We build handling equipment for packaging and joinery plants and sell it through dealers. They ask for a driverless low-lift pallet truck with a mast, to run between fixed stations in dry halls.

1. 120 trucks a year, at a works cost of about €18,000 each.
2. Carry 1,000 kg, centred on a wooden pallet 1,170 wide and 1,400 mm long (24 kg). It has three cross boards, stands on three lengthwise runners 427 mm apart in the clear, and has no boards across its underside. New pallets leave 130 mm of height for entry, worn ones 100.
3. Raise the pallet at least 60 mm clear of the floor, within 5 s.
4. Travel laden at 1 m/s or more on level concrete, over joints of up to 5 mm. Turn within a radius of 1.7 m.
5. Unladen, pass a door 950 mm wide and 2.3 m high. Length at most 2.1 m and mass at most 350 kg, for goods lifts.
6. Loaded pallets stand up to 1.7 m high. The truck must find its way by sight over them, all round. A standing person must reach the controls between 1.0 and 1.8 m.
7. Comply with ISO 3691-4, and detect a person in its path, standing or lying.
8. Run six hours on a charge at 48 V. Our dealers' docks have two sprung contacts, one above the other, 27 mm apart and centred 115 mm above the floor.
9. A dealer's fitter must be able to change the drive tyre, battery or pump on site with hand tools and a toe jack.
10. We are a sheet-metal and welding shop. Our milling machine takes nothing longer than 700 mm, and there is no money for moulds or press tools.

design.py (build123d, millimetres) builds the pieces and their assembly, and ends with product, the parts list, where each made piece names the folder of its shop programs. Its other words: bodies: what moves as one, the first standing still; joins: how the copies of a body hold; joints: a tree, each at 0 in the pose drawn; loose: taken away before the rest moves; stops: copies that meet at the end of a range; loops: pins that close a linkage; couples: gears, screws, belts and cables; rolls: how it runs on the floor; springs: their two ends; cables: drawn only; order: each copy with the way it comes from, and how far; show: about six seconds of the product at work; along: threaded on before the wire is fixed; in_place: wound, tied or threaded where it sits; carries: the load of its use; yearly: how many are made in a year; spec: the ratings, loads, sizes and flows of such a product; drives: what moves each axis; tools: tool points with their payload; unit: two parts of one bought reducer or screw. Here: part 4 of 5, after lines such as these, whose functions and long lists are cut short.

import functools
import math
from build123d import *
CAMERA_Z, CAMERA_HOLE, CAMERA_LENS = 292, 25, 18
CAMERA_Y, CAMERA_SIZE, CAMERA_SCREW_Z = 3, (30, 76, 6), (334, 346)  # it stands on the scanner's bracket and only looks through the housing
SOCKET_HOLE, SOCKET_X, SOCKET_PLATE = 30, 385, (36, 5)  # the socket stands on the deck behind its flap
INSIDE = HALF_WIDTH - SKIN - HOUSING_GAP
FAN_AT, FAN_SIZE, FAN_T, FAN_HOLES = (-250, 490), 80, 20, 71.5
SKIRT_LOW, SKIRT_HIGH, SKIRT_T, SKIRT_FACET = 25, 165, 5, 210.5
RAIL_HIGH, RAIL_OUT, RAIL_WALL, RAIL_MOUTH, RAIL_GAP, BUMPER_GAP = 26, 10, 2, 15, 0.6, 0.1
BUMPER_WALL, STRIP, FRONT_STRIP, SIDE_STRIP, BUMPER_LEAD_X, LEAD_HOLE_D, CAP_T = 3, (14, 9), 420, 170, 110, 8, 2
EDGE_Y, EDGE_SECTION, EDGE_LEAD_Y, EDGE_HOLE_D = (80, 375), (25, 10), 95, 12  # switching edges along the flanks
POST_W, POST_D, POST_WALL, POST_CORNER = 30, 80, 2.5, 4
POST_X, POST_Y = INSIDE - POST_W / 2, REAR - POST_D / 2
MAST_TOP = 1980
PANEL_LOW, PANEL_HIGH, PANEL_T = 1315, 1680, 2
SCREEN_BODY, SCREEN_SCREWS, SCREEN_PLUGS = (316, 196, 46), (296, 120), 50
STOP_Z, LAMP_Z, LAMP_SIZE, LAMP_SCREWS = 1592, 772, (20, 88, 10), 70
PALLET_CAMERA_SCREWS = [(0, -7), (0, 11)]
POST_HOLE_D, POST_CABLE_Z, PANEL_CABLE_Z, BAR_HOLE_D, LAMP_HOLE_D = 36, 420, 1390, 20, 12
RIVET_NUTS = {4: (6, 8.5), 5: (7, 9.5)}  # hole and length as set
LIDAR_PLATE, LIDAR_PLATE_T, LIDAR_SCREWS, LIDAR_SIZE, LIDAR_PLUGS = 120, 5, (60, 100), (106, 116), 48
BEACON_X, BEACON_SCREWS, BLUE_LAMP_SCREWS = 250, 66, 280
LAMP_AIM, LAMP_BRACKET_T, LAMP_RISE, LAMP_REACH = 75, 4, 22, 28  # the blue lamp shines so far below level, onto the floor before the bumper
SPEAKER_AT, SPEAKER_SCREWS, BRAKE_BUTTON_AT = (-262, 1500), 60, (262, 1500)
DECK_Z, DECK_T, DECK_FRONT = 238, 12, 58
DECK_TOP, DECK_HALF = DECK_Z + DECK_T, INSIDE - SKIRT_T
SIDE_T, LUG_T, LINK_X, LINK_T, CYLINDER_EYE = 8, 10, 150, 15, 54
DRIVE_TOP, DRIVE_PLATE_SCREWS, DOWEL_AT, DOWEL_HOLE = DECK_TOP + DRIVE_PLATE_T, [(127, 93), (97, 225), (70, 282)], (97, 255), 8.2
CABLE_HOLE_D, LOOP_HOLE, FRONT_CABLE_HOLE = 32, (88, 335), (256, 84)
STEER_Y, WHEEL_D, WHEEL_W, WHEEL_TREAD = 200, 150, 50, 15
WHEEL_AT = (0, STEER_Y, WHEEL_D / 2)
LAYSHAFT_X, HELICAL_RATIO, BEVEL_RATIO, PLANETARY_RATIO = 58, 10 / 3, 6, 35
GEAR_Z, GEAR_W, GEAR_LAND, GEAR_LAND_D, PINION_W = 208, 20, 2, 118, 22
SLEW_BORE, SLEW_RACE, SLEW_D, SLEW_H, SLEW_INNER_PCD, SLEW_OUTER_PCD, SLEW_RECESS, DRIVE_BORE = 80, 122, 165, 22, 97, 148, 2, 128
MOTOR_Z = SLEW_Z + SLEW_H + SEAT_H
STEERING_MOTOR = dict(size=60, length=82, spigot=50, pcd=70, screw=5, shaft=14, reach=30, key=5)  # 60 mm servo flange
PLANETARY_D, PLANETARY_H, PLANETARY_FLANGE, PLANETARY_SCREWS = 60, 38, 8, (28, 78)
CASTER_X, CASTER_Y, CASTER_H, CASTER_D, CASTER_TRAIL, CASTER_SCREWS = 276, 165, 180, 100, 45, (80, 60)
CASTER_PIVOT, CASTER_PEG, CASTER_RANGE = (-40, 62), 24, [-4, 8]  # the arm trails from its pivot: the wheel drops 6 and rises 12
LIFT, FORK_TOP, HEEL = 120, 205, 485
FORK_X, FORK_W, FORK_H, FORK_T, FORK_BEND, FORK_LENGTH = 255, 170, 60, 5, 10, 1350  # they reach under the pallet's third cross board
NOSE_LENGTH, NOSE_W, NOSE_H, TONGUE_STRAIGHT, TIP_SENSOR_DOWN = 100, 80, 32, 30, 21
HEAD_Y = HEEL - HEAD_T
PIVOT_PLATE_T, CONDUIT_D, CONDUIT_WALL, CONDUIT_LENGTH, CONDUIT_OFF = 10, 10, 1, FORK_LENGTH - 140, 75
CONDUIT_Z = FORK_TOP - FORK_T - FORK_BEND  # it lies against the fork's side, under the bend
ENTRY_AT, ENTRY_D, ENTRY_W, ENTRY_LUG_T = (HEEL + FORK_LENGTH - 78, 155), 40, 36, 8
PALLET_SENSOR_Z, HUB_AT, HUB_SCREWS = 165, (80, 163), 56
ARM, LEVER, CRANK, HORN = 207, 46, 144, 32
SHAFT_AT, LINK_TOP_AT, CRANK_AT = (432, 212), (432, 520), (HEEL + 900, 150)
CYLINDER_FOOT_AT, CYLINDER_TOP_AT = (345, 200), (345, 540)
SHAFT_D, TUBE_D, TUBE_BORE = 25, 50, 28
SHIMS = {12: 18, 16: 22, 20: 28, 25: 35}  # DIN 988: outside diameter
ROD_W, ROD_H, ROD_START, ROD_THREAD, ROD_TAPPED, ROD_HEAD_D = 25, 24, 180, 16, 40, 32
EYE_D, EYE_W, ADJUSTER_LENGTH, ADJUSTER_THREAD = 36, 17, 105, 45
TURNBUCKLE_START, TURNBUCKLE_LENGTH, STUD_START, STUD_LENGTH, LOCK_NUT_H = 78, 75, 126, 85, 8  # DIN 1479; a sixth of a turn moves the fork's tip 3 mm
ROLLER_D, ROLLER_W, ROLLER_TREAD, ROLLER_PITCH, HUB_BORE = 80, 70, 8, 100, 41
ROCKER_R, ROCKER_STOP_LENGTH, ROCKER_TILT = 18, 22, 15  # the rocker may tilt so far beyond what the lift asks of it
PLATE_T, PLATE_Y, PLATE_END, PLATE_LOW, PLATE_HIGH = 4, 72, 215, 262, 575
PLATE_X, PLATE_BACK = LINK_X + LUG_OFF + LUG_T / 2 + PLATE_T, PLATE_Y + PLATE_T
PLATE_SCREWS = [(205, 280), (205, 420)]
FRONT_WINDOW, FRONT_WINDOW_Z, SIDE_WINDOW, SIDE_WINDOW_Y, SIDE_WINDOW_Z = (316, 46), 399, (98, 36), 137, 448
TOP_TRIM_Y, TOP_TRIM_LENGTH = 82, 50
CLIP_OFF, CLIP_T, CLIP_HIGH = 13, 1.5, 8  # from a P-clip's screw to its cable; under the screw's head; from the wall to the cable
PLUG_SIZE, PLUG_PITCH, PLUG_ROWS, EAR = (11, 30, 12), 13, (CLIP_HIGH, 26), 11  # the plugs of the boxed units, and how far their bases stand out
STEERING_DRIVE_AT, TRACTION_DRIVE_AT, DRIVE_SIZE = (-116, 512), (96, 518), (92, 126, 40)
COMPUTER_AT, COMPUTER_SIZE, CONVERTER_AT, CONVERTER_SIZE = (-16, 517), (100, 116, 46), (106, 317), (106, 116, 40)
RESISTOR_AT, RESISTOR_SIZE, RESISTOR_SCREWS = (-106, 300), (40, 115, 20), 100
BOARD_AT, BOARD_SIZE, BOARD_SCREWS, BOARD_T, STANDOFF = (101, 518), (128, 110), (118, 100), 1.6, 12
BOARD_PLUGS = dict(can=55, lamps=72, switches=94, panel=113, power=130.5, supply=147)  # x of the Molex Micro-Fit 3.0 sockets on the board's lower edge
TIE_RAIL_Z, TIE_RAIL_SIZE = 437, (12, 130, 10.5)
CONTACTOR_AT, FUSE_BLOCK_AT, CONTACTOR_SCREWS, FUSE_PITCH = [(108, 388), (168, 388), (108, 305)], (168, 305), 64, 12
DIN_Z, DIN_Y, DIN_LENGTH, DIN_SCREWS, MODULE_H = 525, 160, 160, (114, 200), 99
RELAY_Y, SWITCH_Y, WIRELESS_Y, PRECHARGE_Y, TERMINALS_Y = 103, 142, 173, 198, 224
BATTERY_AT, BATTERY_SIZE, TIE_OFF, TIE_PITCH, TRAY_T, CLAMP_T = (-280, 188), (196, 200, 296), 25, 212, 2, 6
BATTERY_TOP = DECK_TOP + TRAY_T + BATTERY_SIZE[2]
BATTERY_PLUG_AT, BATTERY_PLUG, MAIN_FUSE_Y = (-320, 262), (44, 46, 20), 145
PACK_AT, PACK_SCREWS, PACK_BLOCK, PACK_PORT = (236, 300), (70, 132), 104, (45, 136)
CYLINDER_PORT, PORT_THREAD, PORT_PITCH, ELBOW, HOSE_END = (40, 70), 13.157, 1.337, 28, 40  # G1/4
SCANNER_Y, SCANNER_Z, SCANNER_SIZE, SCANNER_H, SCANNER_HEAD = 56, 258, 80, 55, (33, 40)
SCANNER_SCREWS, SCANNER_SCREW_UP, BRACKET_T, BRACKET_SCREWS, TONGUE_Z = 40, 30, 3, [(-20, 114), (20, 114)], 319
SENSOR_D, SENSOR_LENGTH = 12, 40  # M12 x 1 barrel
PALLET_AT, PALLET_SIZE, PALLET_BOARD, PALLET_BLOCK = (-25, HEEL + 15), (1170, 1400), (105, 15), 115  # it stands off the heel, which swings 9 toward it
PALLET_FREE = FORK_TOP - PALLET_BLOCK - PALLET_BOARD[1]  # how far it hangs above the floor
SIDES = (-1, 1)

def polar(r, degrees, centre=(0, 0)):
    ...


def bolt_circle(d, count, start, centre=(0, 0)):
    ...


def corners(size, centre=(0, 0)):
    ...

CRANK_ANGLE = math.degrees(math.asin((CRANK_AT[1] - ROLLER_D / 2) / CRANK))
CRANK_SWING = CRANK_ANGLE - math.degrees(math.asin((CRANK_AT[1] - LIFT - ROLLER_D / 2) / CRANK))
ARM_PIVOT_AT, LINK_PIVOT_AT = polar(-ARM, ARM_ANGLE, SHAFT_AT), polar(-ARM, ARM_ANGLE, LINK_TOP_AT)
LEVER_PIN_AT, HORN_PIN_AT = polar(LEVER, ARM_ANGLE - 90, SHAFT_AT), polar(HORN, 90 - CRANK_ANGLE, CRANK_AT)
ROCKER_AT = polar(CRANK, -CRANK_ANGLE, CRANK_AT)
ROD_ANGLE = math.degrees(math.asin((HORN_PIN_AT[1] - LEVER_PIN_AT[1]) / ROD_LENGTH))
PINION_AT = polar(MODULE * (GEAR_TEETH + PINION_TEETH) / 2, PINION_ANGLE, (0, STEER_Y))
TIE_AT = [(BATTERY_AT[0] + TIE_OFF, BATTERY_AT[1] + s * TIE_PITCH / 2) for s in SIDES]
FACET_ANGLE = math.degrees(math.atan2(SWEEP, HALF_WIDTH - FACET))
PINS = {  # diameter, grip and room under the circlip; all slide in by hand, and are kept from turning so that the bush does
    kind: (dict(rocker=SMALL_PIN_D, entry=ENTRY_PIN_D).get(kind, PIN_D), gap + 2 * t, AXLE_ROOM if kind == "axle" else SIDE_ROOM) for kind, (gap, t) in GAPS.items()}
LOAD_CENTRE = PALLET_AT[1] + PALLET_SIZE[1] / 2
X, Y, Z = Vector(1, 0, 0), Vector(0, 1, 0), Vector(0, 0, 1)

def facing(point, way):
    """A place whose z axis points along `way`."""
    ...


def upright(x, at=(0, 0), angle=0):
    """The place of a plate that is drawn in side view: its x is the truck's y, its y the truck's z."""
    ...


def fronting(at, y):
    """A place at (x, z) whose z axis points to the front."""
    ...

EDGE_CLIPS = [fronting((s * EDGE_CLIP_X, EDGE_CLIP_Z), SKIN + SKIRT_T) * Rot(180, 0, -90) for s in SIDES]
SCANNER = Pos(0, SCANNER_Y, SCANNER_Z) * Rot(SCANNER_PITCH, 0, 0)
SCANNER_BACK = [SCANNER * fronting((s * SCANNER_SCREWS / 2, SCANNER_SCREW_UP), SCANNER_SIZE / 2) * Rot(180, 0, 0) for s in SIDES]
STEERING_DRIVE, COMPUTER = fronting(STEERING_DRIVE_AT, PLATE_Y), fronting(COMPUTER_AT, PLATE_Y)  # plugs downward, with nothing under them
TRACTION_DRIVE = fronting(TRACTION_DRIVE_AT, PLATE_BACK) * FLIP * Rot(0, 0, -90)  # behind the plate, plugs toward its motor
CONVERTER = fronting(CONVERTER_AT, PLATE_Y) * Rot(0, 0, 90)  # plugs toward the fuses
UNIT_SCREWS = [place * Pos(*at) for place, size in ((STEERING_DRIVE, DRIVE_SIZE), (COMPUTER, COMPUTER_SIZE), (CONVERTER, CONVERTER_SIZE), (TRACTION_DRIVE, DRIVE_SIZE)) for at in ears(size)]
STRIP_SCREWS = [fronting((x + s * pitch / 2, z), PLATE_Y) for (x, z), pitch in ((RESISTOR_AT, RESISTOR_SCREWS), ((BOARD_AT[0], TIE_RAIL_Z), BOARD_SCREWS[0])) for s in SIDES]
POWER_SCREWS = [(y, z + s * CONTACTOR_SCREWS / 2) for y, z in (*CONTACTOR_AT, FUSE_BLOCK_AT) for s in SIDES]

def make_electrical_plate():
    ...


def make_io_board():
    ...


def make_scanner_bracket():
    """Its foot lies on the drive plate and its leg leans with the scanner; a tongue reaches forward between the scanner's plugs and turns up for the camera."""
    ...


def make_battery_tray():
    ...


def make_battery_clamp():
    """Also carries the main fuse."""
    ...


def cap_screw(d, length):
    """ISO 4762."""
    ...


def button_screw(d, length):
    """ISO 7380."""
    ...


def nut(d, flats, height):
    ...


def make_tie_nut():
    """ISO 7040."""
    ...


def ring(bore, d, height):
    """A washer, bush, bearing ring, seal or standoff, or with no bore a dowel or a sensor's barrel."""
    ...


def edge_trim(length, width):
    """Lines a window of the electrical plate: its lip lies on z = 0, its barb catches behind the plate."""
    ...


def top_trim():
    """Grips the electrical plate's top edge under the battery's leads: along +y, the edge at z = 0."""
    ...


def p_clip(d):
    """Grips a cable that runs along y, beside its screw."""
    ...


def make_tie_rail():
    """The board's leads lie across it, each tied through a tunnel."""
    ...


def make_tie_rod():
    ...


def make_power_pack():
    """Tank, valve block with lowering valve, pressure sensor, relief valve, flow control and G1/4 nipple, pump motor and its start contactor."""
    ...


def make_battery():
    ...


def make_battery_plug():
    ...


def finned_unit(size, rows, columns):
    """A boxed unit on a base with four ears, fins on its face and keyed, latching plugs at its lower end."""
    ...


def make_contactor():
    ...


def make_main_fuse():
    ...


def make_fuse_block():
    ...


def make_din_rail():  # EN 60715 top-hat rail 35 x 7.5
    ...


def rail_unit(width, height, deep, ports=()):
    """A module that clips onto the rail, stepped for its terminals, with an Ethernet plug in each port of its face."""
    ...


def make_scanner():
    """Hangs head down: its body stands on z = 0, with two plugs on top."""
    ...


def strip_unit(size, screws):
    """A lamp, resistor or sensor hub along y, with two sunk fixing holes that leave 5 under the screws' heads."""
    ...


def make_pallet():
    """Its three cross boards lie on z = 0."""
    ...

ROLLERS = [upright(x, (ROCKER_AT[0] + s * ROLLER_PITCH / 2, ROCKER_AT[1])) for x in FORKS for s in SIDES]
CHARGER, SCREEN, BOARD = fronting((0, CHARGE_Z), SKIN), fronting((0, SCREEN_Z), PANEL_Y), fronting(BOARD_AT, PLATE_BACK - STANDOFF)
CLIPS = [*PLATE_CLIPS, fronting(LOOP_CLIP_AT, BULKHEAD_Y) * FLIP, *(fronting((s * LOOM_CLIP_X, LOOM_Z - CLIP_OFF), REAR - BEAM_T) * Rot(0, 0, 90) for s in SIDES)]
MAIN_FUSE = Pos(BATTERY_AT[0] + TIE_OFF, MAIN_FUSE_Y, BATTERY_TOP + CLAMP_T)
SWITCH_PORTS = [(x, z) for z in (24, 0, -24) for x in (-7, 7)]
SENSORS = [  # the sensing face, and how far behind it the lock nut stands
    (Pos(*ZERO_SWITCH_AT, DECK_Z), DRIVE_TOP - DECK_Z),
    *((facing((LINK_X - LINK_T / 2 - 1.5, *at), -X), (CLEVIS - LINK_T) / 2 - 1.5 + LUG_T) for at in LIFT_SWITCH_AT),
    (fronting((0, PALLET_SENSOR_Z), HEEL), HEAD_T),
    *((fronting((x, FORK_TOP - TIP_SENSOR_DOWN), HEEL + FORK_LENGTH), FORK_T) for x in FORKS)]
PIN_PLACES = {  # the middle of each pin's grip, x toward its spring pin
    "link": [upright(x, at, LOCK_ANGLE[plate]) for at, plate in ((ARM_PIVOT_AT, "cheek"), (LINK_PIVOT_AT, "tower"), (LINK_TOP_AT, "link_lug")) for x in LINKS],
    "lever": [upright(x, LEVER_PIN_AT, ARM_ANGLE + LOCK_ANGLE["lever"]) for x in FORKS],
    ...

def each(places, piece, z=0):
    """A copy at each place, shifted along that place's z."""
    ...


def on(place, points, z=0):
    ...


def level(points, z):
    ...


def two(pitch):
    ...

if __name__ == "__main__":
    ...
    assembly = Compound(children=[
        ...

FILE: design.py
        Pos(*BATTERY_AT, DECK_TOP) * make_battery_tray(),  # Battery tray-1
        Pos(*BATTERY_AT, DECK_TOP + TRAY_T) * make_battery(),  # Battery-1
        *each(level(TIE_AT, DECK_Z + 330), make_tie_rod()),  # Tie rod
        Pos(BATTERY_AT[0] + TIE_OFF, BATTERY_AT[1], BATTERY_TOP + CLAMP_T / 2) * make_battery_clamp(),  # Battery clamp-1
        *each(level(TIE_AT, BATTERY_TOP + CLAMP_T), make_tie_nut()),  # Tie nut
        Pos(*BATTERY_PLUG_AT, BATTERY_TOP + 3) * make_battery_plug(),  # Battery plug-1
        MAIN_FUSE * make_main_fuse(),  # Main fuse-1
        *each(on(MAIN_FUSE * Rot(0, 0, 90), two(CONTACTOR_SCREWS)), cap_screw(4, 10), 5),  # Fuse screw
        Pos(*PACK_AT, DECK_TOP) * make_power_pack(),  # Power pack-1
        *each(level(corners(PACK_SCREWS, PACK_AT), DECK_TOP + 5), cap_screw(6, 16)),  # Pack screw
        Location() * make_scanner_bracket(),  # Scanner bracket-1
        SCANNER * make_scanner(),  # Scanner-1
        *each(SCANNER_BACK, cap_screw(4, 10), BRACKET_T),  # Scanner screw
        *each(level(BRACKET_SCREWS, DRIVE_TOP), cap_screw(5, 12), BRACKET_T),  # Bracket screw
        Location() * make_electrical_plate(),  # Electrical plate-1
        *each([facing((s * PLATE_X, *at), X * s) for s in SIDES for at in PLATE_SCREWS], button_screw(6, 12)),  # Plate screw
        fronting((0, FRONT_WINDOW_Z), PLATE_Y) * edge_trim(*FRONT_WINDOW),  # Front trim-1
        upright(PLATE_X, (SIDE_WINDOW_Y, SIDE_WINDOW_Z)) * edge_trim(*SIDE_WINDOW),  # Side trim-1
        Pos(PLATE_T / 2 - PLATE_X, TOP_TRIM_Y, PLATE_HIGH) * top_trim(),  # Top trim-1
        CLIPS[0] * p_clip(12),  # Motor cable clip-1
        *each([CLIPS[1], CLIPS[6]], p_clip(6)),  # Cable clip
        *each(CLIPS[2:6], p_clip(8)),  # Battery cable clip
        *each(CLIPS[7:], p_clip(12)),  # Loom clip
        *each(CLIPS + EDGE_CLIPS, button_screw(3, 5), CLIP_T),  # Clip screw
        *each([STEERING_DRIVE, TRACTION_DRIVE], finned_unit(DRIVE_SIZE, PLUG_ROWS, 5)),  # Servo drive
        COMPUTER * finned_unit(COMPUTER_SIZE, PLUG_ROWS[1:], 5),  # Computer-1
        CONVERTER * finned_unit(CONVERTER_SIZE, PLUG_ROWS[1:], 2),  # Converter-1
        *each(UNIT_SCREWS, cap_screw(4, 8), 3),  # Unit screw
        fronting(RESISTOR_AT, PLATE_Y) * Rot(0, 0, 90) * strip_unit(RESISTOR_SIZE, RESISTOR_SCREWS),  # Braking resistor-1
        fronting((BOARD_AT[0], TIE_RAIL_Z), PLATE_Y) * Rot(0, 0, 90) * make_tie_rail(),  # Tie rail-1
        *each(STRIP_SCREWS, cap_screw(4, 10), 5),  # Strip screw
        *each(on(BOARD, corners(BOARD_SCREWS)), ring(3, 4.2, STANDOFF), -STANDOFF),  # Standoff
        BOARD * make_io_board(),  # IO board-1
        *each(on(BOARD, corners(BOARD_SCREWS)), cap_screw(3, 8), BOARD_T),  # Board screw
        *each([upright(PLATE_X, at) for at in CONTACTOR_AT], make_contactor()),  # Contactor
        upright(PLATE_X, FUSE_BLOCK_AT) * make_fuse_block(),  # Fuse block-1
        *each([upright(PLATE_X, at) for at in POWER_SCREWS], cap_screw(4, 10), 5),  # Contactor screw
        upright(PLATE_X, (DIN_Y, DIN_Z)) * make_din_rail(),  # DIN rail-1
        *each([upright(PLATE_X, (y, DIN_Z)) for y in DIN_SCREWS], button_screw(4, 6), 1),  # DIN rail screw
        upright(PLATE_X, (RELAY_Y, DIN_Z)) * rail_unit(45, MODULE_H, 114, [(0, 0)]),  # Safety relay-1
        upright(PLATE_X, (SWITCH_Y, DIN_Z)) * rail_unit(30, MODULE_H, 82, SWITCH_PORTS),  # Ethernet switch-1
        upright(PLATE_X, (WIRELESS_Y, DIN_Z)) * rail_unit(30, MODULE_H, 82, [(0, 0)]),  # Wireless client-1
        upright(PLATE_X, (PRECHARGE_Y, DIN_Z)) * rail_unit(18, 90, 64),  # Precharge relay-1
        upright(PLATE_X, (TERMINALS_Y, DIN_Z)) * rail_unit(31, 72, 58),  # Fused terminals-1
        SENSORS[0][0] * ring(0, SENSOR_D, SENSOR_LENGTH),  # Zero switch-1
        *each([place for place, _ in SENSORS[1:3]], ring(0, SENSOR_D, SENSOR_LENGTH)),  # Proximity switch
        SENSORS[3][0] * ring(0, SENSOR_D, SENSOR_LENGTH),  # Pallet sensor-1
        *each([place for place, _ in SENSORS[4:]], ring(0, SENSOR_D, SENSOR_LENGTH)),  # Tip sensor
        *each([place * Pos(0, 0, behind) for place, behind in SENSORS], nut(SENSOR_D, 18, 6)),  # Sensor nut

        Pos(*PALLET_AT, FORK_TOP) * make_pallet(),  # Pallet-1
    ])


# The product

WHITE, BLUE, BLACK, ZINC, STEEL = "#e9e8f0 paint", "#1f2250 paint", "#1b1b1e paint", "zinc steel", "blackened steel"
S235, S355, DC01, C45, ALLOY, FREE = "mild steel S235", "structural steel S355", "steel DC01", "steel C45", "alloy steel 42CrMo4", "free-cutting steel 11SMnPb30"
GEARBOX, PLANETARY_GEARBOX = "helical-bevel wheel gearbox 20:1, 550 kg, 180 N m in an emergency stop", "planetary gearbox 35:1, size 60"
TRACTION_SERVO = "servo motor 48 V 750 W, 2.39 N m, 3000 rpm, with 24 V spring-applied brake 6 N m and safety encoder"
STEERING_SERVO = "servo motor 48 V 400 W, 1.27 N m, 3000 rpm, with absolute multi-turn safety encoder, SIL 2, PL d"
SLEWING, CYLINDER = "sealed crossed roller slewing bearing 80x165x22", "hydraulic plunger cylinder 40x120, 16 MPa"
CASTER = "sprung swing-arm swivel caster 100 mm, polyurethane, 200 kg, 400 N at 180 mm height, 30 N/mm at the wheel"
LOAD_ROLLER = "pallet truck roller 80x70, cast polyurethane on a steel core, 450 kg"
DRIVE_WHEEL, PANEL_PC = "polyurethane drive wheel 150x50", "12.1 inch touchscreen panel 24 V 20 W"
HANDS = ("left", "right")
SHIMMED = {f"{kind.title()} pin": kind for kind in PINS if kind != "axle"}
PIN_KINDS = {**SHIMMED, "Roller axle": "axle"}
PLUG_Y, HUB_Y = PLATE_BACK - STANDOFF - 5, HEAD_Y - 15  # where cables leave the board's sockets and the sensor hub
DIN_LOW, DIN_TOP = DIN_Z - MODULE_H / 2, DIN_Z + MODULE_H / 2  # and the terminals of the tall modules on the rail


def made(material, finish, *names, **more):
    return {name: {"folder": name.lower().replace(" ", "_"), "material": material, "finish": finish, **more} for name in names}


def standard(size, *names, **more):
    return {name: {"bought": size, **more} for name in names}


def unit(name, finish, grams, material="steel", **more):
    return {"bought": name, "finish": finish, "material": material, "grams": grams, **more}


def tapped(d, pitch, points, z0, z1):
    return [{"male": False, "d": d, "pitch": pitch, "from": [*at, z0], "to": [*at, z1]} for at in points]


def barrel(d, z0, z1, pitch=1):
    return [{"male": True, "d": d, "pitch": pitch, "from": [0, 0, z0], "to": [0, 0, z1]}]


def n(name, *numbers):
    return [f"{name}-{k}" for k in numbers or (1,)]


def upto(name, last, first=1):
    return n(name, *range(first, last + 1))


def both(name, k):
    """The k-th pair of copies."""
    return n(name, 2 * k - 1, 2 * k)


def ones(*names):
    return [f"{name}-1" for name in names]


def packs(name, numbers, which=(1, 2, 3)):
    """The shims on these pins: 1 and 2 lie beside the bush, 3 under the circlip."""
    return [f"{name} shim-{3 * (k - 1) + j}" for k in numbers for j in which if name in SHIMMED]


def pinned(name, *numbers):
    return n(name, *numbers) + n(name + " circlip", *numbers) + packs(name, numbers)


def joined(how, copy, others):
    return [[copy, other, how] for other in others]


def put(copies, way=Z, travel=60):
    return {"put": copies, "from": list(way), "travel": travel}


def led(copies, *path):
    """Put in by several straight moves, given from the place outward."""
    return {"put": copies, "path": [list(move) for move in path]}


def group(name, first, *steps):
    return {"group": name, "steps": [{"put": first}, *steps]}


def pin_steps(name, *numbers, shims_from=None, then=()):
    """Shims are picked and slid in beside the bush; then come the pin, the shims on its tip, and its circlip."""
    steps = [led(packs(name, numbers, (1, 2)), shims_from or Z * -60), led(n(name, *numbers), X * (PINS[PIN_KINDS[name]][1] + 9), *then),
             led(packs(name, numbers, (3,)), X * -9, *then), led(n(name + " circlip", *numbers), X * -6, *then)]
    return [step for step in steps if step["put"]]


def hinge(name, on_body, moves, at, axis=X, **more):
    return {"name": name, "type": "hinge", "on": on_body, "moves": moves, "at": list(at), "axis": list(axis), **more}


def cable(d, colour, *points, radius=None):
    """A cable along a polyline, with bends of 3.3 diameters. A point that names no body lies on the frame; one that names None hangs free."""
    bodies, at = [p[3] if len(p) > 3 else "frame" for p in points], [Vector(*p[:3]) for p in points]
    ways = [(b - a).normalized() for a, b in zip(at, at[1:])]
    through = [(bodies[0], at[0], ways[0])]
    for body, corner, before, after in zip(bodies[1:], at[1:], ways, ways[1:]):
        reach = (radius or 3.3 * d) * math.tan(math.radians(before.get_angle(after)) / 2)
        if (corner - before * reach - through[-1][1]).dot(before) > 2:
            through.append((body, corner - before * reach, before))
        through.append((body, corner + after * reach, after))
    if (at[-1] - through[-1][1]).dot(ways[-1]) < 2:
        through.pop()
    through.append((bodies[-1], at[-1], ways[-1]))
    return {"d": d, "finish": f"{colour} rubber", "through": [[body, [round(v, 1) for v in p], [round(v, 3) for v in way]] for body, p, way in through if body]}


def spot(place, *at):
    return tuple(round(v, 1) for v in (place * Pos(*at)).position)


def riding(body, *points):
    return [(*p, body) for p in points]


def plug(place, size, column, row=1):
    """Where a lead leaves one of a boxed unit's plugs."""
    return spot(place, column * PLUG_PITCH, EAR - size[1] / 2 - PLUG_SIZE[1], PLUG_ROWS[row])


traction_plug, steering_plug = (functools.partial(plug, place, DRIVE_SIZE) for place in (TRACTION_DRIVE, STEERING_DRIVE))
computer_plug, converter_plug = functools.partial(plug, COMPUTER, COMPUTER_SIZE), functools.partial(plug, CONVERTER, CONVERTER_SIZE)


def motor_plug(place, motor, side):
    return spot(place, 9 * side, motor["size"] / 2 + 8, motor["length"] + PLUG_SIZE[1])


def scanner_lead(side, up):
    """Straight out of one of the scanner's plugs."""
    return [spot(SCANNER, side * SCANNER_SCREWS / 2, -20, SCANNER_H + PLUG_SIZE[1] + k) for k in (up, 0)]


def screen_plug(k):
    return spot(SCREEN, k * SCREEN_PLUGS, -SCREEN_BODY[1] / 2, PLUG_SIZE[2] - SCREEN_BODY[2])


def board_plug(name, off=0):
    return BOARD_PLUGS[name] + off, PLUG_Y, BOARD_AT[1] - BOARD_SIZE[1] / 2 + 2


def switch_port(k):
    return spot(upright(PLATE_X, (SWITCH_Y, DIN_Z)), *SWITCH_PORTS[k], 82 + PLUG_SIZE[1])


def fuse(k):
    """The outgoing stud of one of the block's five fuses."""
    return spot(upright(PLATE_X, FUSE_BLOCK_AT), (k - 3) * FUSE_PITCH, 17, 26)


def stud(k, side):
    """One of a contactor's two main studs."""
    return spot(upright(PLATE_X, CONTACTOR_AT[k - 1]), 12 * side, 0, 62)


def up_post(side, y, z, top, x=POST_X):
    """Through a post's lower hole and up inside it."""
    return [(side * x, y, z), (side * x, y, top)]


def to_roof(side):
    """Up a post, in front of its stop button, and along the top bar to the beacon or the antenna."""
    z, x = MAST_TOP - 17, side * (BEACON_X + 2)
    return [*up_post(side, 345.5, 426, 1460), (side * POST_X, 318, 1540), (side * POST_X, 318, z), (side * 320, 318, z), (side * 285, POST_Y, z), (x, POST_Y, z), (x, POST_Y, MAST_TOP)]


def to_lidar(side, enters):
    """Up a post, behind its stop button, along the top bar, out through its rear face and round into one of the lidar's plugs."""
    x, z, plug_y, plug_z = side * LIDAR_PLUGS / 2, MAST_TOP - POST_W / 2, POST_Y + LIDAR_SIZE[1] / 2 + PLUG_SIZE[1], MAST_TOP + LIDAR_PLATE_T + 22
    return [*up_post(side, 352, enters, 1460), (side * POST_X, 360, 1540), (side * POST_X, 360, z), (x, 360, z), (x, plug_y + 22, z), (x, plug_y + 22, plug_z), (x, plug_y, plug_z)]


def to_post_lamp(side):
    return [*up_post(side, POST_Y, 432, LAMP_Z), (side * (INSIDE - POST_W), POST_Y, LAMP_Z)]


def strip_end(place, x):
    return tuple((place * Pos(x, 0, RAIL_OUT + BUMPER_WALL + STRIP[1] / 2)).position)


def edge_lead(side, z):
    """From a flank edge through the skirt, and along its facet, clear of the caster."""
    return [(side * (INSIDE + 4), EDGE_LEAD_Y, z), (side * 370, EDGE_LEAD_Y, z), (side * 360, 74, z)]


def tip_run(s):
    """From the head plate through a fork's conduit and round the entry roller to the tip sensor."""
    x, tip, z = s * (FORK_X - CONDUIT_OFF), HEEL + FORK_LENGTH - SENSOR_LENGTH, FORK_TOP - TIP_SENSOR_DOWN
    return [(x, HUB_Y, HUB_AT[1]), (x, HUB_Y - 3, CONDUIT_Z), (x, HEEL + CONDUIT_LENGTH + 40, CONDUIT_Z), (s * (FORK_X - 48), tip - 14, z), (s * FORK_X, tip - 14, z), (s * FORK_X, tip, z)]


def lowered(drop):
    """The forks let down by `drop`: the floor keeps the rockers level, and takes the pallet once it lands."""
    crank = math.degrees(math.asin((CRANK_AT[1] - drop - ROLLER_D / 2) / CRANK))
    return {"lift": -drop, "pallet": max(drop - PALLET_FREE, 0), **{f"{hand} rocker": round(crank - CRANK_ANGLE, 2) for hand in HANDS}}


def roller_parts(k):
    return n("Roller hub", k) + n("Roller tyre", k) + both("Bearing outer ring", k)


def bearing(k):
    return n("Bearing outer ring", k) + n("Bearing inner ring", k)


def fork_side(k):
    """The groups that make up one fork's rod, crank and rocker."""
    hand, rollers = HANDS[k - 1], (2 * k - 1, 2 * k)
    return [
        *(group(f"roller {r}", n("Roller hub", r) + n("Roller tyre", r), put(bearing(2 * r - 1), -X, 20), put(n("Bearing sleeve", r), X), put(bearing(2 * r), X, 20)) for r in rollers),
        group(f"{hand} rocker", n("Rocker plate", 2 * k - 1), put(n("Spacer ring", 4 * k - 3, 4 * k - 1), X), *(put([f"@roller {r}"], X) for r in rollers),
              put(n("Spacer ring", 4 * k - 2, 4 * k), X), put(n("Rocker plate", 2 * k), X), put(both("Lock pin", 8 + k), X, 15), *pin_steps("Roller axle", *rollers),
              put(n("Rocker bush", 2 * k - 1), -X, 20), put(n("Rocker bush", 2 * k), X, 20)),
        group(f"{hand} crank", n("Crank web", k), put(n("Crank plate", 2 * k - 1), -X), put(n("Crank plate", 2 * k), X),
              put(n("Crank bush", 2 * k - 1), -X, 25), put(n("Crank bush", 2 * k), X, 25), put(n("Lock pin", 10 + k, 12 + k), X, 15)),
        group(f"{hand} adjuster", n("Rod adjuster", k), put(n("Adjuster bush", k), X, 25), put(n("Adjuster nut", k), ROD_WAY, 45), put(n("Turnbuckle", k), ROD_WAY, 45)),
        group(f"{hand} stud", n("Rod stud", k), put(n("Stud nut", k), ROD_WAY, 45)),
        group(f"{hand} rod", n("Push rod", k), put(n("Rod head", k), Y), put(n("Rod head bush", 2 * k - 1), -X, 25), put(n("Rod head bush", 2 * k), X, 25),
              put([f"@{hand} stud"], -ROD_WAY, 40), put(n("Left-hand nut", k), -ROD_WAY, 40), put([f"@{hand} adjuster"], -ROD_WAY, 40),
              put([f"@{hand} crank"], -HORN_WAY, 100), *pin_steps("Horn pin", k, shims_from=HORN_WAY * 60), put([f"@{hand} rocker"], -Z, 120), *pin_steps("Rocker pin", k),
              put(n("Rocker stop", 2 * k - 1), -X, 25), put(n("Rocker stop", 2 * k), X, 25))]


ROCKER_RANGE = [round(-CRANK_SWING - ROCKER_TILT, 1), ROCKER_TILT]
ROD_WAY, HORN_WAY = Vector(0, *polar(1, ROD_ANGLE)), Vector(0, *polar(1, 90 - CRANK_ANGLE))
BEAM_WAY = Vector(0, *polar(-1, LAMP_AIM))
FACET_WAY = [Vector(*polar(1, -90 + s * FACET_ANGLE)) for s in SIDES]

product = {
    "name": "Driverless low-lift pallet truck with portal mast",
    "yearly": 120,
    "pieces": {
        **made(DC01, WHITE, "Housing shell", "Chin", "Roof", "Slot liner", "Left cover", "Right cover"),
        **made(DC01, BLUE, "Panel box", "Panel lid"),
        **made(DC01, ZINC, "Screen clamp", "Scanner bracket", "Battery tray"),
        **made(S235, ZINC, "Electrical plate", "Lamp bracket", "Shaft keeper"),
        **made(S235, BLUE, "Skirt", "Side plate", "Socket plate", "Caster carrier", "Left post", "Right post", "Top bar", "Mast foot", "Mast gusset", "Mast beam", "Lidar plate"),
        **made(S355, BLUE, "Deck", threads=tapped(10, 1.5, TIE_AT, DECK_T, 0)),
        **made(S355, ZINC, "Drive plate"),
        **made(S355, BLUE, "Outer cheek", "Inner cheek", "Tower", "Cylinder lug", "Bulkhead", "Steering stop"),
        **made(S355, BLACK, "Fork", "Fork nose", "Pivot plate", "Entry lug", "Head plate", "Head side", "Head shelf", "Head rib", "Link lug"),
        **made(S355, BLACK, "Lever tube", "Lift arm", "Rod lever", "Upper link", "Rod head", "Crank plate", "Crank web"),
        **made(S355, BLACK, "Push rod", threads=[{"male": False, "d": ROD_THREAD, "pitch": 2, "from": [ROD_START, 0, 0], "to": [ROD_START + ROD_TAPPED, 0, 0]}]),
        **made(C45, STEEL, "Rod adjuster", threads=[{"male": True, "d": ROD_THREAD, "pitch": 2, "from": [0, 0, ADJUSTER_LENGTH], "to": [0, 0, ADJUSTER_LENGTH - ADJUSTER_THREAD]}]),
        **made(S235, BLACK, "Conduit"),
        **made(S355, ZINC, "Rocker plate", "Battery clamp"),
        **made(FREE, ZINC, "Bearing sleeve", "Spacer ring"),
        **made(C45, STEEL, "Ring gear", "Pinion"),
        **made(ALLOY, STEEL, *PIN_KINDS, "Lever shaft"),
        **made("aluminium 6061-T6", "aluminium", "Motor seat"),
        **made("aluminium 6063-T6", "aluminium", "Front rail", "Side rail"),
        **made("rubber EPDM", "#2b2c30 rubber", "Front bumper", "Side bumper", "Bumper cap"),
        **made("acetal (POM)", "#1f2250 plastic", "Charging plate"),
        **made("acetal (POM)", "white plastic", "Entry roller"),
        **made("copper", "copper", "Charging bar"),
        **made("FR4", "green plastic", "IO board"),
        # Screws in the drive, the casters, the keeper and the mast's feet, and the tie rods, go in with medium threadlocker.
        **standard("ISO7380 M3x5", "Clip screw"), **standard("ISO7380 M4x6", "Rail screw", "DIN rail screw"),
        **standard("ISO7380 M4x10", "Fan screw", "Speaker screw", "Charging plate screw"), **standard("ISO7380 M5x8", "Housing screw", "Cover screw"),
        **standard("ISO7380 M5x12", "Post screw"), **standard("ISO7380 M6x12", "Plate screw"),
        **standard("ISO4762 M3x8", "Board screw", "Camera screw"), **standard("ISO4762 M4x8", "Screen screw", "Pallet camera screw", "Unit screw"),
        **standard("ISO4762 M4x10", "Hub screw", "Scanner screw", "Contactor screw", "Fuse screw", "Strip screw", "Blue lamp screw"), **standard("ISO4762 M4x16", "Lamp screw"),

        **standard("ISO4762 M5x12", "Pinion screw", "Lidar screw", "Bracket screw"), **standard("ISO4762 M5x14", "Bar screw"), **standard("ISO4762 M5x20", "Steering motor screw"),
        **standard("ISO4762 M6x16", "Pack screw", "Keeper screw", "Planetary screw"), **standard("ISO4762 M6x20", "Traction motor screw"),
        **standard("ISO4762 M6x25", "Slewing screw"), **standard("ISO4762 M6x65", "Turntable screw"),
        **standard("ISO4762 M8x16", "Caster screw"), **standard("ISO4762 M8x20", "Wheel screw"), **standard("ISO4762 M10x25", "Mast screw", "Drive plate screw"),
        **standard("ISO4035 M16", "Adjuster nut", "Stud nut"), **standard("ISO4035 M12x1", "Sensor nut"), **standard("ISO7040 M10", "Tie nut"), **standard("ROD M10x330", "Tie rod"),
        **standard("STANDOFF M3x12", "Standoff"), **standard("BEARING 6204-2RS", "Bearing outer ring", "Bearing inner ring"),
        **{name: unit("hardened dowel pin ISO 8734 8x24", "steel", 9.5, "bearing steel 100Cr6") for name in ("Steering peg", "Drive plate dowel")},
        "Rocker stop": unit("hardened dowel pin ISO 8734 8x22", "steel", 9, "bearing steel 100Cr6"),
        **{name: unit(f"rivet nut M{d}, small head", ZINC, d / 3, threads=tapped(d, pitch, [(0, 0)], -4, -RIVET_NUTS[d][1])) for name, d, pitch in (("Post rivet nut", 5, 0.8), ("Lamp rivet nut", 4, 0.7))},
        **standard("lock nut M22x1", "Socket nut", "Button nut", "Stop button nut", finish="stainless steel", material="brass", grams=5, threads=tapped(22, 1, [(0, 0)], 0, 4)),
        **standard("graphite-plugged bronze bush ISO 4379 20x24x20", "Adjuster bush", "Rod head bush", "Crank bush", finish="bronze", material="bronze", grams=24),
        **standard("graphite-plugged bronze bush ISO 4379 20x24x15", "Link bush", finish="bronze", material="bronze", grams=18),
        **standard("graphite-plugged bronze bush ISO 4379 16x20x12", "Rocker bush", finish="bronze", material="bronze", grams=12),
        **{f"{name} circlip": unit(f"circlip DIN 471 {PINS[kind][0]}", STEEL, PINS[kind][0] / 14, "spring steel", flexible=True) for name, kind in PIN_KINDS.items()},
        **{f"{name} shim": unit(f"pack of shim rings DIN 988 {d}x{SHIMS[d]}, picked to leave 0.5 of play", "steel", round((SHIMS[d] ** 2 - d**2) / 65, 1))
           for name, d in (*((name, PINS[kind][0]) for name, kind in SHIMMED.items()), ("Shaft", SHAFT_D))},
        "Lock pin": unit("spring pin ISO 8752 4x10", STEEL, 0.8, "spring steel"),
        "Turnbuckle": unit("hexagon turnbuckle DIN 1479 M16, right and left hand", ZINC, 180, threads=tapped(ROD_THREAD, 2, [(0, 0)], 0, TURNBUCKLE_LENGTH)),
        "Left-hand nut": unit("thin nut M16, left hand", ZINC, 20, threads=tapped(ROD_THREAD, 2, [(0, 0)], 0, LOCK_NUT_H)),
        "Rod stud": unit("stud M16x85 class 8.8, one end left hand", ZINC, 115, threads=barrel(ROD_THREAD, 0, STUD_LENGTH, 2)),
        "Housing pad": unit("self-adhesive EPDM washer 5.5x16x1.5", "black rubber", 0.3, "rubber"),
        **{name: unit(f"nylon snap bushing for a {d} mm hole in a {wall} mm wall", "black plastic", 2, "PA6") for name, d, wall in (
            ("Deck bushing", CABLE_HOLE_D, DECK_T), ("Cheek bushing", CABLE_HOLE_D, LUG_T), ("Post bushing", POST_HOLE_D, POST_WALL), ("Bar bushing", BAR_HOLE_D, POST_WALL),
            ("Lamp bushing", LAMP_HOLE_D, POST_WALL), ("Lead bushing", LEAD_HOLE_D, SKIRT_T), ("Edge bushing", EDGE_HOLE_D, SKIRT_T), ("Panel bushing", LAMP_HOLE_D, PANEL_T))},
        "Conduit grommet": unit("push-in rubber grommet 8 mm for 4 mm cable", "black rubber", 1, "rubber"),
        **standard("edge trim for 4 mm plate", "Front trim", "Side trim", "Top trim", finish="black rubber", material="rubber", grams=10),
        **{name: unit(f"nylon P-clip for {d} mm cable", "black plastic", d / 6, "PA6") for name, d in (("Motor cable clip", 12), ("Loom clip", 12), ("Battery cable clip", 8), ("Cable clip", 6), ("Edge clip", 4))},
        "Tie rail": unit("nylon strain-relief rail for cable ties", "black plastic", 14, "PA6"),
        "Front strip": unit(f"four-wire safety contact strip {FRONT_STRIP} mm", "yellow plastic", 40, "TPE"), "Side strip": unit(f"four-wire safety contact strip {SIDE_STRIP} mm", "yellow plastic", 16, "TPE"),
        "Flank edge": unit(f"self-adhesive four-wire safety edge 25x10, {EDGE_Y[1] - EDGE_Y[0]} mm", "#2b2c30 rubber", 60, "rubber"),
        "Bar sleeve": unit("copper spacer 5.3x10x6", "copper", 3, "copper"), "Bar washer": unit("washer ISO 7093 5", "brass", 1.6, "brass"),
        "Shaft bush": unit("graphite-plugged flanged bronze bush ISO 4379 25x32x30", "bronze", 95, "bronze"),
        "Pinion washer": unit("washer 5.3x20x2", ZINC, 5), "Pinion key": unit("key DIN 6885 B 5x5x16", "steel", 3),
        "Gearbox case": unit(GEARBOX, "#4a5560 paint", 8200, "cast iron", threads=tapped(6, 1, bolt_circle(SLEW_INNER_PCD, 8, 22.5), GEAR_Z - WHEEL_D / 2, GEAR_Z - WHEEL_D / 2 - 16)),
        "Gearbox input": unit(GEARBOX, "steel", 450), "Layshaft": unit(GEARBOX, "steel", 800),
        "Gearbox output": unit(GEARBOX, "steel", 1200, threads=tapped(8, 1.25, bolt_circle(52, 6, 0), 12, 25)),
        "Taper bearing": unit(GEARBOX, "steel", 115), "Shaft seal": unit(GEARBOX, "black plastic", 6),
        "Wheel hub": unit(DRIVE_WHEEL, "#4a5560 paint", 1600), "Wheel tyre": unit(DRIVE_WHEEL, "#a3262c plastic", 380, "polyurethane"),
        "Slewing inner ring": unit(SLEWING, "steel", 1150), "Slewing outer ring": unit(SLEWING, "steel", 1450, threads=tapped(6, 1, bolt_circle(SLEW_OUTER_PCD, 8, 22.5), SLEW_H, 0)),
        "Traction stator": unit(TRACTION_SERVO, BLACK, 2100, "aluminium"), "Traction rotor": unit(TRACTION_SERVO, "steel", 900),
        "Traction brake": unit(TRACTION_SERVO, "steel", 1100), "Traction encoder": unit(TRACTION_SERVO, "black plastic", 90, "plastic"),
        "Steering stator": unit(STEERING_SERVO, BLACK, 950, "aluminium"), "Steering rotor": unit(STEERING_SERVO, "steel", 380), "Steering encoder": unit(STEERING_SERVO, "black plastic", 150, "plastic"),
        "Planetary case": unit(PLANETARY_GEARBOX, "aluminium", 950, threads=tapped(5, 0.8, bolt_circle(STEERING_MOTOR["pcd"], 4, 45), PLANETARY_H, PLANETARY_H - 13)),
        "Planetary input": unit(PLANETARY_GEARBOX, "steel", 70), "Planetary output": unit(PLANETARY_GEARBOX, "steel", 380, threads=tapped(5, 0.8, [(0, 0)], 1, 14)),
        "Caster plate": unit(CASTER, ZINC, 600), "Caster fork": unit(CASTER, ZINC, 850), "Caster arm": unit(CASTER, ZINC, 370), "Caster spring": unit(CASTER, STEEL, 130, "spring steel"),
        "Caster wheel": unit(CASTER, "#a3262c plastic", 600, "polyurethane"),
        "Roller hub": unit(LOAD_ROLLER, ZINC, 950), "Roller tyre": unit(LOAD_ROLLER, "#a3262c plastic", 150, "polyurethane"),
        "Cylinder barrel": unit(CYLINDER, BLACK, 1600, threads=[{"male": False, "d": PORT_THREAD, "pitch": PORT_PITCH, "from": [CYLINDER_PORT[0], 0, CYLINDER_PORT[1]], "to": [CYLINDER_PORT[0] - 13, 0, CYLINDER_PORT[1]]}]),
        "Cylinder ram": unit(CYLINDER, "chrome", 2100),
        "Burst valve": unit("hose burst valve G1/4, closing at 4 L/min, with swivel elbow", ZINC, 110, threads=[
            *barrel(PORT_THREAD, -11, 0, PORT_PITCH), {"male": True, "d": PORT_THREAD, "pitch": PORT_PITCH, "from": [0, 19, ELBOW], "to": [0, 11, ELBOW]}]),
        "Hose end": unit("crimped hose end DN 6 with G1/4 union nut", ZINC, 45, threads=tapped(PORT_THREAD, PORT_PITCH, [(0, 0)], -8, 0)),
        "Power pack": unit("hydraulic power pack 48 V 800 W, 2.3 L/min, with relief valve set to 13.5 MPa, check and solenoid lowering valves, pressure-compensated lowering flow control 2.3 L/min, "
                           "pressure sensor, thermal switch and start contactor", "#30343a paint", 9500, threads=[
            {"male": True, "d": PORT_THREAD, "pitch": PORT_PITCH, "from": [-PACK_BLOCK / 2 - 12, *PACK_PORT], "to": [-PACK_BLOCK / 2 - 2, *PACK_PORT]}]),
        "Battery": unit("LiFePO4 battery 48 V 36 Ah with protection board, thermistor and key input", "#2d5f9a paint", 19000),
        "Battery plug": unit("two-pole battery plug 48 V 120 A", "#2d5f9a plastic", 90, "plastic"),
        "Charge socket": unit("charging socket 48 V 30 A", "black plastic", 40, "plastic", threads=barrel(22, 0, -14)),
        "Socket flap": unit(f"snap-in cover with sprung lid for a {SOCKET_HOLE} mm hole", "#c4c4cc plastic", 12, "plastic"),
        "Servo drive": unit("CAN servo drive 48 V 25 A, 60 A peak, with 24 V logic supply, two-channel safe torque off, safe encoder feed-through, braking chopper and brake output", BLACK, 550, "aluminium"),
        "Computer": unit("fanless computer 24 V 20 W with CAN and inertial sensor", "aluminium", 900, "aluminium"),
        "Converter": unit("isolated DC converter 48 V to 24 V 240 W", "aluminium", 650, "aluminium"),
        "Braking resistor": unit("braking resistor 1.5 ohm 100 W in an aluminium case", "aluminium", 190, "aluminium"),
        "Contactor": unit("DC contactor 48 V 100 A with mirror contact, coil 24 V", "black plastic", 250, "plastic"), "Precharge relay": unit("precharge relay 48 V with 22 ohm resistor, coil 24 V", "grey plastic", 80, "plastic"),
        "Main fuse": unit("fuse 80 A 58 V in its holder", "black plastic", 90, "plastic"), "Fuse block": unit("fuse block 58 V with five fuses: 50, 30, 50, 30 and 10 A", "black plastic", 160, "plastic"),
        "DIN rail": unit("top-hat rail EN 60715 35x7.5", ZINC, 42), "Safety relay": unit("programmable safety controller 24 V, PL e, 24 inputs and 12 outputs, with two safety encoder inputs for speed and position, and Ethernet", "yellow plastic", 380, "plastic"),
        "Ethernet switch": unit("six-port Ethernet switch 24 V 3 W", "grey plastic", 220, "plastic"), "Wireless client": unit("wireless client 24 V 5 W", "#2d5f9a plastic", 260, "plastic"),
        "Fused terminals": unit("terminal set: 125 A minus block and 24 V fuse terminals", "grey plastic", 120, "plastic"),
        "Scanner": unit("safety laser scanner 24 V 6 W, type 3, PL d, with switched protective and warning fields and Ethernet", "black plastic", 800, "plastic",
                        threads=[{"male": False, "d": 4, "pitch": 0.7, "from": [x, SCANNER_SIZE / 2, SCANNER_SCREW_UP], "to": [x, SCANNER_SIZE / 2 - 9, SCANNER_SCREW_UP]} for x, _ in two(SCANNER_SCREWS)]),
        "Lidar": unit("navigation lidar 24 V 10 W", "#26282c paint", 900, "aluminium", threads=tapped(5, 0.8, corners(LIDAR_SCREWS), 0, 10)),
        "Front camera": unit("flat camera 24 V 1 W with M3 inserts", "black plastic", 25, "plastic", threads=tapped(3, 0.5, [(0, z - CAMERA_Z) for z in CAMERA_SCREW_Z], -CAMERA_SIZE[2], 0)),
        "Pallet camera": unit("pallet camera 24 V 2 W", "#55585e paint", 70, "aluminium", threads=tapped(4, 0.7, PALLET_CAMERA_SCREWS, 0, 9)),
        "Touchscreen": unit(PANEL_PC, "#15162a paint", 2100, "aluminium", threads=tapped(4, 0.7, corners(SCREEN_SCREWS), -SCREEN_BODY[2], 9 - SCREEN_BODY[2])),
        "Display": unit(PANEL_PC, "#39506e plastic", 220, "glass"),
        "Key switch": unit("two-pole key switch 22 mm 24 V", "chrome", 70, threads=barrel(22, 0, -14)),
        "Key ring": unit("split key ring 24 mm", "chrome", 1.1), "Key tag": unit("key tag", "#a0405a plastic", 2, "plastic"),
        "Start button": unit("lit push button 22 mm 24 V", "#7dffa8 plastic", 35, threads=barrel(22, 0, -14)),
        **{name: unit("push button 22 mm 24 V", "stainless steel", 35, threads=barrel(22, 0, -14)) for name in ("Reset button", "Brake button")},
        "Stop button": unit("emergency stop button 22 mm, two break contacts", "#c0281e plastic", 45, "plastic", threads=barrel(22, 0, -14)),
        "Blue lamp": unit("blue LED floor lamp 24 V 12 W", "#3a35e0 plastic", 300, "aluminium"), "Post lamp": unit("LED marker lamp 24 V 1 W", "#d9d6ff plastic", 20, "plastic"),
        "Beacon": unit("LED beacon 24 V 3 W, 40 mm tall", "#f09a1a plastic", 55, "plastic"), "Antenna": unit("wireless puck antenna", "black plastic", 60, "plastic"),
        "Speaker": unit("speaker 24 V 5 W with M4 inserts", "black plastic", 160, "plastic", threads=tapped(4, 0.7, corners((SPEAKER_SCREWS, SPEAKER_SCREWS)), 0, 8)),
        "Fan": unit("fan 80x20 24 V 2 W with M4 inserts", "black plastic", 80, "plastic", threads=tapped(4, 0.7, corners((FAN_HOLES, FAN_HOLES)), 0, FAN_T)),
        "Sensor hub": unit("passive sensor hub, three ports", "yellow plastic", 45, "plastic"),
        "Zero switch": unit("inductive safety switch M12x1 24 V, 4 mm range, two channels, PL d", "stainless steel", 25, threads=barrel(SENSOR_D, 0, SENSOR_LENGTH)),
        "Proximity switch": unit("inductive proximity switch M12x1 24 V, 4 mm range", "stainless steel", 25, threads=barrel(SENSOR_D, 0, SENSOR_LENGTH)),
        "Pallet sensor": unit("photoelectric distance sensor M12x1 24 V, 5 to 150 mm", "stainless steel", 25, threads=barrel(SENSOR_D, 0, SENSOR_LENGTH)),
        "Tip sensor": unit("photoelectric sensor M12x1 24 V", "stainless steel", 25, threads=barrel(SENSOR_D, 0, SENSOR_LENGTH)),
        "Pallet": unit("wooden pallet, single-faced", "pine", 24000, "pine", prop=True),
    },
    "bodies": {
        "frame": ones("Deck"),
        "steered unit": ones("Gearbox case", "Shaft seal", "Ring gear", "Steering peg", "Slewing inner ring", "Motor seat", "Traction stator", "Traction brake", "Traction encoder")
        + upto("Taper bearing", 2) + upto("Turntable screw", 8) + upto("Traction motor screw", 4),
        "drive wheel": ones("Wheel tyre", "Wheel hub", "Gearbox output") + upto("Wheel screw", 6),
        "layshaft": ones("Layshaft"),
        "traction rotor": ones("Traction rotor", "Gearbox input"),
        "pinion": ones("Pinion", "Planetary output", "Pinion key", "Pinion washer", "Pinion screw"),
        "steering rotor": ones("Steering rotor", "Planetary input"),
        "barrel": ones("Cylinder barrel", "Burst valve") + n("Hose end", 2),
        "ram": ones("Cylinder ram"),
        "lever": ones("Lever tube") + upto("Lift arm", 2) + upto("Rod lever", 4) + upto("Shaft bush", 2) + upto("Link bush", 2) + pinned("Lever pin", 1, 2) + n("Lock pin", 7, 8),
        "forks": upto("Fork", 2) + upto("Fork nose", 2) + upto("Pivot plate", 4) + upto("Entry lug", 4) + upto("Conduit", 2) + upto("Conduit grommet", 4) + ones("Head plate", "Pallet sensor", "Sensor hub")
        + upto("Head side", 2) + upto("Head shelf", 2) + upto("Head rib", 2) + upto("Link lug", 4) + upto("Hub screw", 2) + upto("Tip sensor", 2) + upto("Sensor nut", 6, 4)
        + pinned("Link pin", 5, 6) + pinned("Cylinder pin", 2) + pinned("Crank pin", 1, 2) + pinned("Entry pin", 1, 2) + n("Lock pin", 5, 6, 9, 10, 16, 21, 22) + ones("Lever shaft", "Shaft keeper")
        + upto("Shaft shim", 2) + upto("Keeper screw", 2),
        **{name: copies for k, hand in enumerate(HANDS, 1) for name, copies in {
            f"{hand} link": n("Upper link", k) + n("Link bush", 2 + k, 4 + k),
            f"{hand} rod": [f"{name}-{k}" for name in ("Push rod", "Rod adjuster", "Adjuster nut", "Turnbuckle", "Left-hand nut", "Rod stud", "Stud nut", "Rod head")] + both("Rod head bush", k) + n("Adjuster bush", k),
            f"{hand} crank": both("Crank plate", k) + n("Crank web", k) + both("Crank bush", k) + both("Rocker stop", k) + pinned("Horn pin", k) + pinned("Rocker pin", k) + n("Lock pin", 10 + k, 12 + k),
            f"{hand} rocker": both("Rocker plate", k) + both("Bearing sleeve", k) + upto("Bearing inner ring", 4 * k, 4 * k - 3) + upto("Spacer ring", 4 * k, 4 * k - 3)
            + pinned("Roller axle", 2 * k - 1, 2 * k) + both("Rocker bush", k) + both("Lock pin", 8 + k),
            f"{hand} entry roller": n("Entry roller", k),
            f"{hand} caster": n("Caster fork", k) + n("Caster spring", k),
            f"{hand} caster arm": n("Caster arm", k),
            f"{hand} caster wheel": n("Caster wheel", k)}.items()},
        **{f"roller {k}": roller_parts(k) for k in range(1, 5)},
        "pallet": ones("Pallet"),
    },
    "joins": [
        # MAG fillet welds on the frames and linkage; TIG on the housing and panel, ground flush
        *joined("weld", "Deck-1", upto("Side plate", 2) + upto("Caster carrier", 2) + upto("Outer cheek", 2) + upto("Inner cheek", 2) + upto("Tower", 4) + upto("Cylinder lug", 2) + ones("Bulkhead", "Socket plate") + upto("Steering stop", 2)),
        *joined("weld", "Bulkhead-1", upto("Inner cheek", 2) + upto("Cylinder lug", 2)),
        *joined("weld", "Skirt-1", upto("Side plate", 2) + upto("Outer cheek", 2)),
        *joined("weld", "Housing shell-1", ones("Chin", "Roof", "Slot liner")), ["Chin-1", "Slot liner-1", "weld"],
        *joined("weld", "Head plate-1", upto("Fork", 2) + upto("Head side", 2) + upto("Head shelf", 2) + upto("Head rib", 2) + upto("Link lug", 4)),
        *(join for k in (1, 2) for join in joined("weld", f"Head shelf-{k}", upto("Head side", 2) + upto("Head rib", 2))),
        *(join for k in (1, 2) for join in joined("weld", f"Fork-{k}", n("Fork nose", k) + both("Pivot plate", k) + both("Entry lug", k) + n("Conduit", k))),
        *joined("weld", "Lever tube-1", upto("Lift arm", 2) + upto("Rod lever", 4)),
        *([f"Push rod-{k}", f"Rod head-{k}", "weld"] for k in (1, 2)),
        *(join for k in (1, 2) for join in joined("weld", f"Crank web-{k}", both("Crank plate", k))),
        *(join for k, name in enumerate(("Left post-1", "Right post-1"), 1) for join in joined("weld", name, ones("Top bar", "Mast beam", "Panel box") + n("Mast foot", k) + n("Mast gusset", k))),
        *([f"Mast foot-{k}", f"Mast gusset-{k}", "weld"] for k in (1, 2)),
        ["Top bar-1", "Lidar plate-1", "weld"],
        *joined("press", "Lever tube-1", upto("Shaft bush", 2)),
        *(join for k in (1, 2) for join in (
            *joined("press", f"Lift arm-{k}", n("Link bush", k)), *joined("press", f"Upper link-{k}", n("Link bush", 2 + k, 4 + k)),
            *joined("press", f"Rod adjuster-{k}", n("Adjuster bush", k)), *joined("press", f"Rod head-{k}", both("Rod head bush", k)))),
        *(join for k in range(1, 5) for join in (
            *joined("press", f"Crank plate-{k}", n("Crank bush", k) + n("Rocker stop", k)), *joined("press", f"Rocker plate-{k}", n("Rocker bush", k)), *joined("press", f"Roller hub-{k}", both("Bearing outer ring", k)))),
        *([f"Lock pin-{k}", lug, "press"] for k, lug in enumerate((
            "Inner cheek-1", "Outer cheek-2", *(lug for name in ("Tower", "Link lug", "Rod lever", "Pivot plate", "Crank plate", "Crank plate") for lug in n(name, 2, 4)),
            "Cylinder lug-2", "Head rib-2", *n("Rocker plate", 2, 2, 4, 4), *n("Entry lug", 2, 4)), 1)),
        ["Ring gear-1", "Steering peg-1", "press"], *joined("press", "Deck-1", upto("Drive plate dowel", 2)),
        *joined("crimp", "Left post-1", upto("Post rivet nut", 6) + both("Lamp rivet nut", 1)), *joined("crimp", "Right post-1", upto("Post rivet nut", 12, 7) + both("Lamp rivet nut", 2)),
        *joined("crimp", "Top bar-1", upto("Lamp rivet nut", 10, 5)),
        *joined("press", "Electrical plate-1", upto("Standoff", 4)), *joined("snap", "Electrical plate-1", ones("Front trim", "Side trim")), ["Electrical plate-1", "Top trim-1", "clamp"],
        *([f"{name}-{k}", f"{name} circlip-{k}", "snap"] for name, kind in PIN_KINDS.items() for k in range(1, len(PIN_PLACES[kind]) + 1)),
        *joined("snap", "DIN rail-1", ones("Safety relay", "Ethernet switch", "Wireless client", "Precharge relay", "Fused terminals")), ["Battery plug-1", "Battery-1", "snap"],
        *joined("glue", "Skirt-1", upto("Housing pad", 4) + upto("Flank edge", 2)), ["Left post-1", "Housing pad-5", "glue"], ["Right post-1", "Housing pad-6", "glue"],
        *joined("snap", "Deck-1", upto("Deck bushing", 2)), *joined("snap", "Top bar-1", upto("Bar bushing", 2) + ones("Lamp bushing")), ["Cheek bushing-1", "Outer cheek-2", "snap"],
        *joined("snap", "Skirt-1", ones("Lead bushing") + upto("Edge bushing", 2)), ["Panel bushing-1", "Panel box-1", "snap"],
        *joined("snap", "Left post-1", n("Post bushing", 1, 3)), *joined("snap", "Right post-1", n("Post bushing", 2, 4)),
        *joined("linked", "Key ring-1", ones("Key switch", "Key tag")), ["Socket flap-1", "Housing shell-1", "snap"],
        ["Display-1", "Touchscreen-1", "glue"], *([f"Conduit-{k}", f"Conduit grommet-{k}", "press"] for k in (1, 2)), *joined("press", "Head plate-1", both("Conduit grommet", 2)),
        ["Front bumper-1", "Front rail-1", "snap"], *([f"Side bumper-{k}", f"Side rail-{k}", "snap"] for k in (1, 2)),
        ["Front bumper-1", "Front strip-1", "glue"], *(join for k in (1, 2) for join in joined("glue", f"Side bumper-{k}", n("Side strip", k) + n("Bumper cap", k))),
    ],
    "joints": [
        hinge("steering", "frame", "steered unit", WHEEL_AT, Z, range=[-90, 90]),
        hinge("traction", "steered unit", "drive wheel", WHEEL_AT),
        hinge("layshaft", "steered unit", "layshaft", (LAYSHAFT_X, STEER_Y, GEAR_Z), Z),
        hinge("traction rotor", "steered unit", "traction rotor", (0, STEER_Y, MOTOR_Z), Z),
        hinge("pinion", "frame", "pinion", (*PINION_AT, GEAR_Z), Z),
        hinge("steering rotor", "frame", "steering rotor", (*PINION_AT, DRIVE_TOP + PLANETARY_H), Z),
        hinge("cylinder foot", "frame", "barrel", (0, *CYLINDER_FOOT_AT)),
        {"name": "lift", "type": "slide", "on": "barrel", "moves": "ram", "at": [0, *CYLINDER_TOP_AT], "axis": list(Z), "range": [-LIFT, 0]},
        hinge("lever", "frame", "lever", (0, *ARM_PIVOT_AT)),
        hinge("heel", "lever", "forks", (0, *SHAFT_AT)),
        *(joint for hand, s in zip(HANDS, SIDES) for joint in (
            hinge(f"{hand} link", "frame", f"{hand} link", (s * LINK_X, *LINK_PIVOT_AT)),
            hinge(f"{hand} rod", "lever", f"{hand} rod", (s * FORK_X, *LEVER_PIN_AT)),
            hinge(f"{hand} crank", "forks", f"{hand} crank", (s * FORK_X, *CRANK_AT)),
            hinge(f"{hand} rocker", f"{hand} crank", f"{hand} rocker", (s * FORK_X, *ROCKER_AT), range=ROCKER_RANGE),
            hinge(f"{hand} entry roller", "forks", f"{hand} entry roller", (s * FORK_X, *ENTRY_AT)),
            hinge(f"{hand} caster", "frame", f"{hand} caster", (s * CASTER_X, CASTER_Y, CASTER_H), Z),
            hinge(f"{hand} caster spring", f"{hand} caster", f"{hand} caster arm", (s * CASTER_X, CASTER_Y + CASTER_PIVOT[0], CASTER_PIVOT[1]), range=CASTER_RANGE),
            hinge(f"{hand} caster wheel", f"{hand} caster arm", f"{hand} caster wheel", (s * CASTER_X, CASTER_Y + CASTER_TRAIL, CASTER_D / 2)))),
        *(hinge(f"roller {k}", f"{HANDS[k > 2]} rocker", f"roller {k}", place.position) for k, place in enumerate(ROLLERS, 1)),
        {"name": "pallet", "type": "slide", "on": "forks", "moves": "pallet", "at": [0, LOAD_CENTRE, FORK_TOP], "axis": list(Z), "range": [0, LIFT - PALLET_FREE], "loose": True},
    ],
    "stops": [
        *({"joint": "lift", "at": at, "between": ones("Cylinder ram", "Cylinder barrel")} for at in (-LIFT, 0)),
        *({"joint": f"{hand} caster spring", "at": at, "between": n("Caster arm", k) + n("Caster fork", k)} for k, hand in enumerate(HANDS, 1) for at in CASTER_RANGE),
        *({"joint": f"{hand} rocker", "at": at, "between": n("Rocker plate", 2 * k) + n("Rocker stop", 2 * k)} for k, hand in enumerate(HANDS, 1) for at in ROCKER_RANGE),
        {"joint": "pallet", "at": 0, "between": ones("Pallet", "Fork")},
    ],
